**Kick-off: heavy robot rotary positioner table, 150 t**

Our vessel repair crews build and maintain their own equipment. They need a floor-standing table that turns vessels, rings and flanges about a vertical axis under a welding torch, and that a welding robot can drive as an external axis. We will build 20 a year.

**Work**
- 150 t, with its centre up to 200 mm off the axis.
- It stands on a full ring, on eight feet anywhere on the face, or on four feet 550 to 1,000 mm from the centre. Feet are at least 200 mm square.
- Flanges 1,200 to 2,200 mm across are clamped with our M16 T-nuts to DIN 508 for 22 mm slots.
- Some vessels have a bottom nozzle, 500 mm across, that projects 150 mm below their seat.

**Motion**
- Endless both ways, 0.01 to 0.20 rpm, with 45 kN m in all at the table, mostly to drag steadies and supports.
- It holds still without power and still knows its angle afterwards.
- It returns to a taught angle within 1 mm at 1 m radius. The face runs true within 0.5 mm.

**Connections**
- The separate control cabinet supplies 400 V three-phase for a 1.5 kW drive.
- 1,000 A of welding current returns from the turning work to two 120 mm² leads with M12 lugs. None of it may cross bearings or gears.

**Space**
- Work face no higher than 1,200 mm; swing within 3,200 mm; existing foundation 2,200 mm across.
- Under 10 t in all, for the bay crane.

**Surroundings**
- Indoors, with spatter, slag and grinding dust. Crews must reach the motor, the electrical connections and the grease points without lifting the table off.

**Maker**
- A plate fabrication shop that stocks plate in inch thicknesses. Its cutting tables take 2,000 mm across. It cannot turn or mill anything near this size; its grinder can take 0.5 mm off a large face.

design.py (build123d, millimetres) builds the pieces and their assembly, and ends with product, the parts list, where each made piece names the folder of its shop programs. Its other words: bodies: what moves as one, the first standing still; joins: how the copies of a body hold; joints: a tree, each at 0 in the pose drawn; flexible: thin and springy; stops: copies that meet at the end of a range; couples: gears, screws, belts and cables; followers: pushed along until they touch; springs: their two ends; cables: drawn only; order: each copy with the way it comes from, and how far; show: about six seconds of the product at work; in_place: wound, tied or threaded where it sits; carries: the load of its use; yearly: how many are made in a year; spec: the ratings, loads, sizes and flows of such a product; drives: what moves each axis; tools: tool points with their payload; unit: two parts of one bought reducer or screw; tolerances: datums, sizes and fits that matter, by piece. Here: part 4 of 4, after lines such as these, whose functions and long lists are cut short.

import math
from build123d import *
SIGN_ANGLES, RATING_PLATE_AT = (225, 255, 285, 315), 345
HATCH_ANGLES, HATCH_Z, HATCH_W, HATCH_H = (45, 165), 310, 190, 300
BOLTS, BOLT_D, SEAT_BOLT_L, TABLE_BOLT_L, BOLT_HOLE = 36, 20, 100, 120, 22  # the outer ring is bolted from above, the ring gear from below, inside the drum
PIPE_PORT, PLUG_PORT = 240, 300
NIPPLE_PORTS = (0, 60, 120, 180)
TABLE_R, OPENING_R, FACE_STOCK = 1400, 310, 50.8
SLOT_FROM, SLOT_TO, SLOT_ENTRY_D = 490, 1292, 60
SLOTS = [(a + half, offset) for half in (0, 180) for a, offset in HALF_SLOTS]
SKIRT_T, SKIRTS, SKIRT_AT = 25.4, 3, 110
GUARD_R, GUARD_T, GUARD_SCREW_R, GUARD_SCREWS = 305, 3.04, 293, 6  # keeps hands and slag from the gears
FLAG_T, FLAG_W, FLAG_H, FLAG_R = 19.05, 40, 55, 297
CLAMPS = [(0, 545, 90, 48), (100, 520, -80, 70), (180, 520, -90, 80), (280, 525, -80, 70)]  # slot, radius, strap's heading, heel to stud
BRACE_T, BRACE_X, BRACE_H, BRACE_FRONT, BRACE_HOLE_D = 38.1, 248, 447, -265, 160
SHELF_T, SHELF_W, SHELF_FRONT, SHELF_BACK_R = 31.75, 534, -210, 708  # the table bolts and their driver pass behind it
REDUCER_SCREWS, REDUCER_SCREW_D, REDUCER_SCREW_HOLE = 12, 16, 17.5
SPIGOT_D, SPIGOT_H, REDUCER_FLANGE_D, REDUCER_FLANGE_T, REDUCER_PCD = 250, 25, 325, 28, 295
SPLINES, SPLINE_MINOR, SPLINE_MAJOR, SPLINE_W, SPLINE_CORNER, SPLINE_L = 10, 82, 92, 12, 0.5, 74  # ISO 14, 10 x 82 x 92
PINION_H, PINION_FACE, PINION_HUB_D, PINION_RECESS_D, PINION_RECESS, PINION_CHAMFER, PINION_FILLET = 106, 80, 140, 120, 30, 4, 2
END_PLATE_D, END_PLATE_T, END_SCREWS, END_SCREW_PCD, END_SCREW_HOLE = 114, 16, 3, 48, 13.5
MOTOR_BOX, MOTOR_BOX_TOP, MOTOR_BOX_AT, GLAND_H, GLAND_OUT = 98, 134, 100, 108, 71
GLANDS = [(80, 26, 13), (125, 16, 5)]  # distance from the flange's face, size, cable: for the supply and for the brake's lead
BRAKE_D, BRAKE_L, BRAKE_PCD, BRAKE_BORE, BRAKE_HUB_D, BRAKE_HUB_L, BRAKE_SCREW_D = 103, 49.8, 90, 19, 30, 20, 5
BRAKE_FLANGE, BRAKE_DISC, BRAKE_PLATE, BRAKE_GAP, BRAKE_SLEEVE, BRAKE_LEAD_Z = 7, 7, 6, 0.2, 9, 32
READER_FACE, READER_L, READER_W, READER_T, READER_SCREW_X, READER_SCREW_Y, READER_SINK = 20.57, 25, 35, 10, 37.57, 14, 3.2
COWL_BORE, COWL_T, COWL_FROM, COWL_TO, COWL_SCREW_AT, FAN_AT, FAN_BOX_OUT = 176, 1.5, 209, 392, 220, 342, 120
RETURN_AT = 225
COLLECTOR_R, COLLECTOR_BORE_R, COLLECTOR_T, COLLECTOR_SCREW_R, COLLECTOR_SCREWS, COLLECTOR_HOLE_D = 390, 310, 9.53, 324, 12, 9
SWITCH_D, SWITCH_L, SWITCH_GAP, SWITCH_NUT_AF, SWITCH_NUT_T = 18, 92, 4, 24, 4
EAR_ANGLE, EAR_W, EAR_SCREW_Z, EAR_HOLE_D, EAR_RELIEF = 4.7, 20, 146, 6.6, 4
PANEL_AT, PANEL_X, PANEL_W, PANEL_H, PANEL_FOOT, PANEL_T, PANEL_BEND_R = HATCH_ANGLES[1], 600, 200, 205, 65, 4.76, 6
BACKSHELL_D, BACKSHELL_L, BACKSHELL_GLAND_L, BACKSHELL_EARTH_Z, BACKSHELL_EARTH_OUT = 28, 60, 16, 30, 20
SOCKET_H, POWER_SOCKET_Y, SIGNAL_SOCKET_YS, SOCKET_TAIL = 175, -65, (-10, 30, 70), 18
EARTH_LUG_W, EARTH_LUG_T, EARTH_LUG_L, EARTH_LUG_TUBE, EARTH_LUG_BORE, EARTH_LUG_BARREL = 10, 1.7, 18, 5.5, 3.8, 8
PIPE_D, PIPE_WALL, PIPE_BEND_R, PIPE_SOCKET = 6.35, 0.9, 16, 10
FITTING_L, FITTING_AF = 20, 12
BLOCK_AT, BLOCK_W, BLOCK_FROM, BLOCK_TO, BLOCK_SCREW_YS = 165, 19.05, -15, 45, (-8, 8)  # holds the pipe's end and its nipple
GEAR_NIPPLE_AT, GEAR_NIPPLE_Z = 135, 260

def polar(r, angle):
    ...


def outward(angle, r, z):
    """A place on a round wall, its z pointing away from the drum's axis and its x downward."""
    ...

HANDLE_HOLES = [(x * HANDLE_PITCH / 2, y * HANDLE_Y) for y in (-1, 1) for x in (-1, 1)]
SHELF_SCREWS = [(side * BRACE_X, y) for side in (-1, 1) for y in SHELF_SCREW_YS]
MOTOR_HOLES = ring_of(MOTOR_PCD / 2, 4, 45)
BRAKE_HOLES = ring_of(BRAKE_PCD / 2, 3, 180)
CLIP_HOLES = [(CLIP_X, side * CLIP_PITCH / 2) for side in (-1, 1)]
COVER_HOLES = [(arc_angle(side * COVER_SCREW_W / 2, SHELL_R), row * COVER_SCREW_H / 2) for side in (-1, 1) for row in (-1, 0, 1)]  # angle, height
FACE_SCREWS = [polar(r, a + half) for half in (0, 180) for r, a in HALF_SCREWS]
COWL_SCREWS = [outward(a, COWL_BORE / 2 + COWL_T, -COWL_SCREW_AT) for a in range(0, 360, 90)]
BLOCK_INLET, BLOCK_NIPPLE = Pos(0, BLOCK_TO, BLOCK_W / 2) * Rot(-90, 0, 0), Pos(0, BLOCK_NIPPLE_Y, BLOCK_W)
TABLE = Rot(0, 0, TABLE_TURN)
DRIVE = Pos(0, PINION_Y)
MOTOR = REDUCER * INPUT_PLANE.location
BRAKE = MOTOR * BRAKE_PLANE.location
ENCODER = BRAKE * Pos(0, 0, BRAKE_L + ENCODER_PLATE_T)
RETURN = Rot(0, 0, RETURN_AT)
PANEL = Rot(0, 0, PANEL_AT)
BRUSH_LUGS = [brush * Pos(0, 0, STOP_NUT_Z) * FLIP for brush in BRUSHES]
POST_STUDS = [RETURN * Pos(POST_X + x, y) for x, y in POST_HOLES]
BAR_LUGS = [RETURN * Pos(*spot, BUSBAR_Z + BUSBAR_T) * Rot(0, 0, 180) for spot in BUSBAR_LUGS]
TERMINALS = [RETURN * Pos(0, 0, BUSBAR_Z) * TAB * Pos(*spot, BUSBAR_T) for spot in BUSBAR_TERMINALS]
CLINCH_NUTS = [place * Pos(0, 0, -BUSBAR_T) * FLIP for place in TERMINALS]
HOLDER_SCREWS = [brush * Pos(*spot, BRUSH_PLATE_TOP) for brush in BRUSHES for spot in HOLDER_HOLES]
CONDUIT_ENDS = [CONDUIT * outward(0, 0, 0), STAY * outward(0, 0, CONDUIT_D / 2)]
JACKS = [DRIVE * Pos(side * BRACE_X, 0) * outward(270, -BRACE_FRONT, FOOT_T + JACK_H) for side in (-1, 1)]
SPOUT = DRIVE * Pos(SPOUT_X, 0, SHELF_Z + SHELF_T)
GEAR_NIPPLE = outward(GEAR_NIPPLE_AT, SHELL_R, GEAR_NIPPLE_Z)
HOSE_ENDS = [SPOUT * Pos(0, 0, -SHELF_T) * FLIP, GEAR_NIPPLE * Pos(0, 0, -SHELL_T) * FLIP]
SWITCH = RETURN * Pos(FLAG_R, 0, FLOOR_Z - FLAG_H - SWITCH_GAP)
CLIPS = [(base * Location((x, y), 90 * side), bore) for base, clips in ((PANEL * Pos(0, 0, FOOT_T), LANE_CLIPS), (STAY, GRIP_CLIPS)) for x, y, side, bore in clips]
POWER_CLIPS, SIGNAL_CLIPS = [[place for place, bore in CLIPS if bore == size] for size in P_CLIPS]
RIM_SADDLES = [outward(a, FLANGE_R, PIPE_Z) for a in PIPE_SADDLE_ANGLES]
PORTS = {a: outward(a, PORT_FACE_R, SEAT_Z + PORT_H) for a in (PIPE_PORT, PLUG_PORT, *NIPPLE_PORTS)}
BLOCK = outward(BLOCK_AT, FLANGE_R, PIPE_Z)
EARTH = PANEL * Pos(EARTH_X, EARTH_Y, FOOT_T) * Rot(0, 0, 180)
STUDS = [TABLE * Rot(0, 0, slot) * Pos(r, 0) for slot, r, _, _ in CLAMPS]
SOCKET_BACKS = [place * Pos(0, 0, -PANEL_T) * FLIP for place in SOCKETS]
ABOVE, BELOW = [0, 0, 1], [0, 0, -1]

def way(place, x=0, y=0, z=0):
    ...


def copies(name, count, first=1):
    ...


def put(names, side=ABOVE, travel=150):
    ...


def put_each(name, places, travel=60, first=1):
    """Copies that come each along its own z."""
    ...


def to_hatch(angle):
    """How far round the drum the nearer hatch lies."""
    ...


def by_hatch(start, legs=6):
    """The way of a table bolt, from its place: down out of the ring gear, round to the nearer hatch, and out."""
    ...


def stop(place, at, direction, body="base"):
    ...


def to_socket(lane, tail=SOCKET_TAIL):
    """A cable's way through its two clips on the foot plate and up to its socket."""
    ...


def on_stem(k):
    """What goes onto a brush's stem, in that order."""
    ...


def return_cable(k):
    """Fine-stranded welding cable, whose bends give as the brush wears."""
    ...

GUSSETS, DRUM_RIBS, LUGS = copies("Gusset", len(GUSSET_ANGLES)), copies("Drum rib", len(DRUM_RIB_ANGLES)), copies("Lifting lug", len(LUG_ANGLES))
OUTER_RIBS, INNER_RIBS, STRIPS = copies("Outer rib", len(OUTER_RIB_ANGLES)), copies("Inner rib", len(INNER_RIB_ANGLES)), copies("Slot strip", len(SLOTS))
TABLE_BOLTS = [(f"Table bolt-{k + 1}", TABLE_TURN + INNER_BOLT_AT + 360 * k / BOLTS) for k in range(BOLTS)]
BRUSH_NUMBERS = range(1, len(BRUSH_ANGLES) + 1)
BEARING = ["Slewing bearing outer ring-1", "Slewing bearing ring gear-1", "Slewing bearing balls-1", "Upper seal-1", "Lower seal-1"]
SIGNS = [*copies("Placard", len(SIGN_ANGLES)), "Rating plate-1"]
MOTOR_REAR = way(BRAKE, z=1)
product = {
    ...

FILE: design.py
    # Supply rails, all from the cabinet, which holds the isolator, fuses, inverter and safety relay and is left out.
    # Its cables enter by the round hole, run through the conduit, are gripped by lined clips on its stay, and plug into the socket panel, where no plug fits another's socket:
    #   400 V three-phase, 3.5 A (4.9 A peak), 10 A fuses: 1.5 kW inverter -> power socket -> cable 4G1.5 + 2 x (2 x 0.75) -> motor, and its thermistor back to the inverter
    #   Protective earth: power socket -> motor, and -> earth lug on the foot plate
    #   24 V, 5 A supply, a 2 A fuse each: brake relay -> power socket -> second pair of the motor's cable -> terminal box -> brake coil, 1 A;
    #     fan relay -> fan socket -> fan, 0.8 A; home input <- signal socket <- home switch, 20 mA
    #   5 V, 0.1 A: the inverter's encoder card -> encoder socket -> shielded pairs -> encoder reader
    #   Welding return, 1,000 A: face -> its 48 screws and stops -> frame -> collector ring -> four brushes -> 4 x 95 mm2 -> busbar -> the welder's leads
    # The seats of face screws, stops, resin beds, collector ring and earth lug are masked from the paint.
    # The two-channel emergency stop on the pendant takes away the inverter's torque and drops the brake relay.
    # In the key-switched service mode the table turns only while both hands are on the pendant, and the robot cannot start it.
    "cables": [
        {"d": GLANDS[0][2], "finish": "orange rubber", "through": [stop(MOTOR, (GLAND_OUT, GLAND_H, -GLANDS[0][0]), (1, 0, 0)), *to_socket(0, PANEL_T + BACKSHELL_L)]},
        {"d": 4.5, "finish": "green rubber", "through": [stop(ENCODER, (READER_FACE + READER_L + 4, 0, READER_T / 2), (1, 0, 0)), stop(ENCODER, (FAN_BOX_OUT, 0, READER_T / 2), (1, 0, 0)), *to_socket(1)]},
        {"d": 5, "finish": "black rubber", "through": [stop(BRAKE, (BRAKE_D / 2, 0, BRAKE_LEAD_Z), (1, 0, 0)), stop(BRAKE, (FAN_BOX_OUT - 15, 0, BRAKE_LEAD_Z), (1, 0, 0)), stop(MOTOR, (GLAND_OUT, GLAND_H, -GLANDS[1][0]), (-1, 0, 0))]},
        {"d": 5, "finish": "black rubber", "through": [stop(MOTOR, (FAN_BOX_OUT, 0, -FAN_AT), (1, 0, 0)), *to_socket(2)]},
        {"d": 5, "finish": "yellow rubber", "through": [stop(SWITCH, (0, 0, -SWITCH_L - 10), (0, 0, -1)), stop(RETURN, (FLAG_R, 0, 200), (0, 0, -1)), stop(PANEL, (180, 140, 70), (0, -1, 0)), *to_socket(3)]},
        {"d": 4.5, "finish": "#9dbb2c rubber", "through": [
            stop(EARTH, (EARTH_LUG_L, 0, (EARTH_LUG_TUBE + 1) / 2), (1, 0, 0)), stop(EARTH, (60, 0, SOCKET_H / 2), (0, 0, 1)), stop(SOCKET_BACKS[0], (0, BACKSHELL_EARTH_OUT, BACKSHELL_EARTH_Z), (0, -1, 0))]},
        *[{"d": 18, "finish": "black rubber", "through": return_cable(k - 1)} for k in BRUSH_NUMBERS],
        {"d": PIPE_D, "finish": "white plastic", "through": [  # polyamide grease line, from the nipple through the brace's hand hole to the spout
            stop(HOSE_ENDS[1], (0, 0, FITTING_L), (0, 0, 1)), stop(DRIVE, (-BRACE_X, 0, GEAR_NIPPLE_Z), (1, 0, 0)), stop(HOSE_ENDS[0], (0, 0, FITTING_L), (0, 0, -1))]},
    ],
    "order": [
        put("Foot plate-1"),
        {"group": "drum", "steps": [  # built upside down on its flange, so that shell and seat wall are welded to it in the open
            put("Top flange-1", BELOW), put("Front shell-1", BELOW, 600), put("Rear shell-1", BELOW, 600), put("Seat wall-1", BELOW, 600), put("Seat wall-2", BELOW, 600),
            put(DRUM_RIBS, BELOW, 600), put(GUSSETS, BELOW, 600), put(LUGS, BELOW, 500), put(copies("Drive brace", 2), BELOW, 600)]},
        put("@drum"), put("Brush post-1", travel=600), put("Post head-1"), put("Conduit stay-1", travel=600),
        {"group": "frame", "steps": [  # built upside down on its slot plate, from the middle out: each ring is drawn up to the ribs inside it
            put("Slot plate-1", BELOW), put("Slot plate-2", BELOW),
            put("Centre sleeve-1", BELOW), put(INNER_RIBS, BELOW, 300), put("Support ring-1", BELOW, 300), put("Support ring-2", BELOW, 300), put(OUTER_RIBS, BELOW, 300),
            *[put(copy, way(TABLE, *polar(1, a)), TABLE_R) for copy, (a, _) in zip(STRIPS, SLOTS)],  # slid in once the ribs are welded, and stitched where the torch has room
            *[put(copy, BELOW, 300) for copy in copies("Skirt", SKIRTS)],
            put("Mounting ring-1", BELOW), put("Outer floor-1", BELOW), put("Inner floor-1", BELOW), put("Home flag-1", BELOW)]},
        {"group": "table", "steps": [  # the face lies upside down, clamped flat within 0.2 on a levelled bed plate, and stays so until its resin has cured
            put("Face plate-1", BELOW), put("Face plate-2", BELOW), put(copies("Face stop", len(FACE_SCREWS)), BELOW),
            {"put": ["Face bed-1"], "in_place": "poured"}, put("@frame", BELOW), put(copies("Face screw", len(FACE_SCREWS)), BELOW, 350),
            # The mounting ring now lies uppermost, in the open. Its stops are fitted level with the bed plate within 0.05, and the bearing is laid on them to mould the bed.
            # The bearing is lifted off again and the bed inspected; then the table is turned over, and its face is ground as it stands on these stops.
            put(copies("Guide pin", 2), BELOW), put(copies("Table stop", BOLTS), BELOW), {"put": ["Table bed-1"], "in_place": "poured"},
            put("Collector ring-1", BELOW), put(copies("Collector screw", COLLECTOR_SCREWS), BELOW)]},
        {"group": "drive", "steps": [
            put("Drive shelf-1"), *put_each("Pipe fitting", [SPOUT, HOSE_ENDS[0]], first=3), put("Grease spout-1"),
            put(["Reducer housing-1", "Reducer output-1", "Reducer wheel-1", "Reducer worm-1"], BELOW, 250), put(copies("Reducer screw", REDUCER_SCREWS)),
            put("Pinion-1"), put("End plate-1"), put(copies("End plate screw", END_SCREWS)),
            put(["Motor stator-1", "Motor rotor-1"], MOTOR_REAR),
            *[put(f"Motor washer-{k + 1}", way(MOTOR, *polar(1, 45 + 90 * k)), 60) for k in range(len(MOTOR_HOLES))], put(copies("Motor screw", len(MOTOR_HOLES)), MOTOR_REAR, 300),
            put(["Brake body-1", "Brake armature-1", "Brake disc-1"], MOTOR_REAR), put("Encoder plate-1", MOTOR_REAR), put(copies("Brake screw", len(BRAKE_HOLES)), MOTOR_REAR),
            put(["Encoder ring-1", "Encoder reader-1"], MOTOR_REAR), *put_each("Encoder set screw", [ENCODER * outward(a, 0, 0) for a in (90, 180)]), put(copies("Reader screw", 2), MOTOR_REAR),
            put(["Fan cowl-1", "Fan impeller-1"], MOTOR_REAR), *put_each("Cowl screw, thread lock", [MOTOR * place for place in COWL_SCREWS], 30)]},
        *put_each("Jack nut", JACKS), *put_each("Jack screw", JACKS, 100), {"put": ["Pipe fitting-5"], "path": [way(HOSE_ENDS[1], z=200), [0, 0, 700]]},
        put(copies("Shelf stop", len(SHELF_SCREWS)), travel=300),  # fitted in one plane, parallel to the flange
        put("@drive", travel=700), put(copies("Shelf washer", len(SHELF_SCREWS)), travel=300), put(copies("Shelf screw", len(SHELF_SCREWS)), travel=300),
        {"group": "busbar", "steps": [
            put("Busbar-1"), *put_each("Clinch nut", CLINCH_NUTS), put(copies("Cable lug", len(BAR_LUGS), len(BRUSH_LUGS) + 1)), put(copies("Terminal bolt", len(BAR_LUGS))),
            put(copies("Terminal spring washer", len(BAR_LUGS)), BELOW), put(copies("Terminal nut", len(BAR_LUGS)), BELOW)]},
        {"put": copies("Insulator", 2), "path": [[0, 0, 20], way(RETURN, -100), [0, 0, 700]]},
        {"put": ["@busbar"], "path": [[0, 0, 17.5], way(RETURN, -80), [0, 0, 28.5], way(RETURN, -110), [0, 0, 700]]},
        {"put": copies("Busbar screw", 2), "path": [[0, 0, 60], way(RETURN, -100), [0, 0, 700]]},
        *put_each("Terminal spring washer", TERMINALS, first=len(BAR_LUGS) + 1), *put_each("Terminal bolt", TERMINALS, first=len(BAR_LUGS) + 1),
        {"group": "conduit", "steps": [put("Conduit-1"), *put_each("Conduit bush", CONDUIT_ENDS)]},
        {"put": ["@conduit"], "path": [way(RETURN, -110), [0, 0, 700]]}, put("Conduit clip-1"), put(copies("Clip screw", len(CLIP_HOLES))),
        {"group": "home switch", "steps": [put("Brush plate-1"), put("Home switch-1"), put("Switch nut-1"), put("Switch nut-2", BELOW)]},
        *[put(copies(name, len(POST_STUDS))) for name in ("Post stud", "Stud lock nut", "Setting nut", "Setting washer")],
        put("@home switch", travel=200), *[put(copies(name, len(POST_STUDS), len(POST_STUDS) + 1)) for name in ("Setting washer", "Setting nut")],
        *[{"group": f"brush {k}", "steps": [
            put(f"Brush holder-{k}"), put(f"Brush spring-{k}"), put(f"Earthing brush-{k}", travel=200), *[put(copy, BELOW) for copy in on_stem(k)]]} for k in BRUSH_NUMBERS],
        *[{"put": [f"@brush {k}"], "path": [[0, 0, -140], way(RETURN, -200), [0, 0, 700]]} for k in BRUSH_NUMBERS], put(copies("Holder washer", len(HOLDER_SCREWS))), put(copies("Holder screw", len(HOLDER_SCREWS))),
        {"group": "sockets", "steps": [
            put("Socket panel-1"), put(["Power socket-1", "Encoder socket-1", "Fan socket-1", "Signal socket-1"], way(PANEL, 1)),
            put(["Power socket backshell-1", *copies("Signal socket nut", len(SIGNAL_SOCKET_YS))], way(PANEL, -1))]},
        put("@sockets", travel=700), put(copies("Panel screw", 2), travel=60),
        *[put(f"Earth {name}-1", travel=60) for name in ("lug", "washer", "lock washer", "screw")],
        *[put([f"{name}-{k + 1}", f"{name} liner-{k + 1}"], travel=60) for name, places in (("Power clip", POWER_CLIPS), ("Signal clip", SIGNAL_CLIPS)) for k in range(len(places))],
        put(copies("Cable clip screw", len(CLIPS)), travel=60),
        # With the drum still open the cables are laid. The seat's stops are fitted in one plane within 0.05, parallel to the shelf's, and the bearing is bolted down on them
        # into the wet resin. Then the backlash is set and dowelled.
        put(copies("Seat dowel", 2)), put(copies("Seat stop", BOLTS)), {"put": ["Seat bed-1"], "in_place": "poured"},
        put(BEARING), put(copies("Seat bolt", BOLTS)), put(copies("Shelf dowel", 2), travel=300),
        # The table's bolts go in from below with a straight driver. To tighten them, at first and in service, the motor brings each in turn over an open hatch.
        put("@table", travel=200), *[{"put": [copy], "path": by_hatch(a)} for copy, a in sorted(TABLE_BOLTS, key=lambda bolt: -abs(to_hatch(bolt[1])))],
        # Through the centre opening, the brush plate is set to the track and the home switch to its flag.
        {"group": "guard", "steps": [put("Centre guard-1"), put(copies("Guard handle", 2)), put(copies("Handle screw", len(HANDLE_HOLES)), BELOW)]},
        put("@guard", travel=300), put(copies("Guard screw", GUARD_SCREWS), travel=300),
        *put_each("Grease nipple", [GEAR_NIPPLE], first=len(NIPPLE_PORTS) + 2),
        *put_each("Grease nipple", [PORTS[a] for a in NIPPLE_PORTS]), *put_each("Port plug", [PORTS[PLUG_PORT]]), *put_each("Pipe fitting", [PORTS[PIPE_PORT]]),
        {"group": "block", "steps": [
            put("Nipple block-1"), *put_each("Pipe fitting", [BLOCK * BLOCK_INLET], first=2), *put_each("Grease nipple", [BLOCK], first=len(NIPPLE_PORTS) + 1)]},
        put("Grease pipe-1", way(PORTS[PIPE_PORT], z=1)), put("@block", way(BLOCK, y=-1)), put(copies("Block screw", len(BLOCK_SCREW_YS)), way(BLOCK, z=1), 60),
        *put_each("Pipe saddle", RIM_SADDLES), *put_each("Pipe saddle screw", [place for place in RIM_SADDLES for _ in range(2)]),
        put("Terminal cover-1", way(RETURN, 1)), *put_each("Ear screw", [outward(RETURN_AT + side * EAR_ANGLE, 0, 0) for side in (-1, 1)]),
        *put_each("Service cover", [outward(a, 0, 0) for a in HATCH_ANGLES], 150), *put_each("Cover screw", [outward(hatch + a, 0, 0) for hatch in HATCH_ANGLES for a, _ in COVER_HOLES]),
        *[put(copy, way(outward(a, 0, 0), z=1)) for copy, a in zip(SIGNS, (*SIGN_ANGLES, RATING_PLATE_AT))],
        *[{"put": [f"T-nut-{k + 1}"], "path": [way(STUDS[k], SLOT_TO - r), [0, 0, 80]]} for k, (_, r, _, _) in enumerate(CLAMPS)],
        put(copies("Clamp stud", len(CLAMPS))), put(copies("Strap clamp", len(CLAMPS))), put(copies("Collar nut", len(CLAMPS))),
    ],
    "tolerances": {
        "Pinion": {"general": "ISO 2768-mK", "datums": [[PINION_HUB_D / 2 - 5, 0, 0], [0, 0, PINION_RECESS]], "features": [{"at": [0, 0, PINION_RECESS], "d": SPLINE_MINOR, "size": "H7", "ra": 0.8}]},
        "Drive shelf": {"general": "ISO 2768-mK", "datums": [[SPIGOT_D / 2 + 5, 0, 0], [SPIGOT_D / 2, 0, SHELF_T / 2]], "features": [{"at": [SPIGOT_D / 2, 0, SHELF_T / 2], "size": "H8", "ra": 1.6}]},
        # The shelf's dowel holes are reamed in one go once the backlash is set, and the face's threads are spotted through the frame; here each piece has its own
        "together": [["Drive shelf", "Drive brace"]],
    },
    "show": [{"move": {"table": 360}, "seconds": 4.5, "steady": True}, {"move": {"table": 270}, "seconds": 1.5}],
    "carries": [{"on": copies("Face plate", 2), "newtons": 1472000}],  # on a ring or eight feet anywhere on the face, or on four feet within a radius of 1,000
    "spec": {"grams": 7800000, "volts": 400, "watts": 1500, "loads": [{"joint": "table", "newton_metres": 45000}]},
}
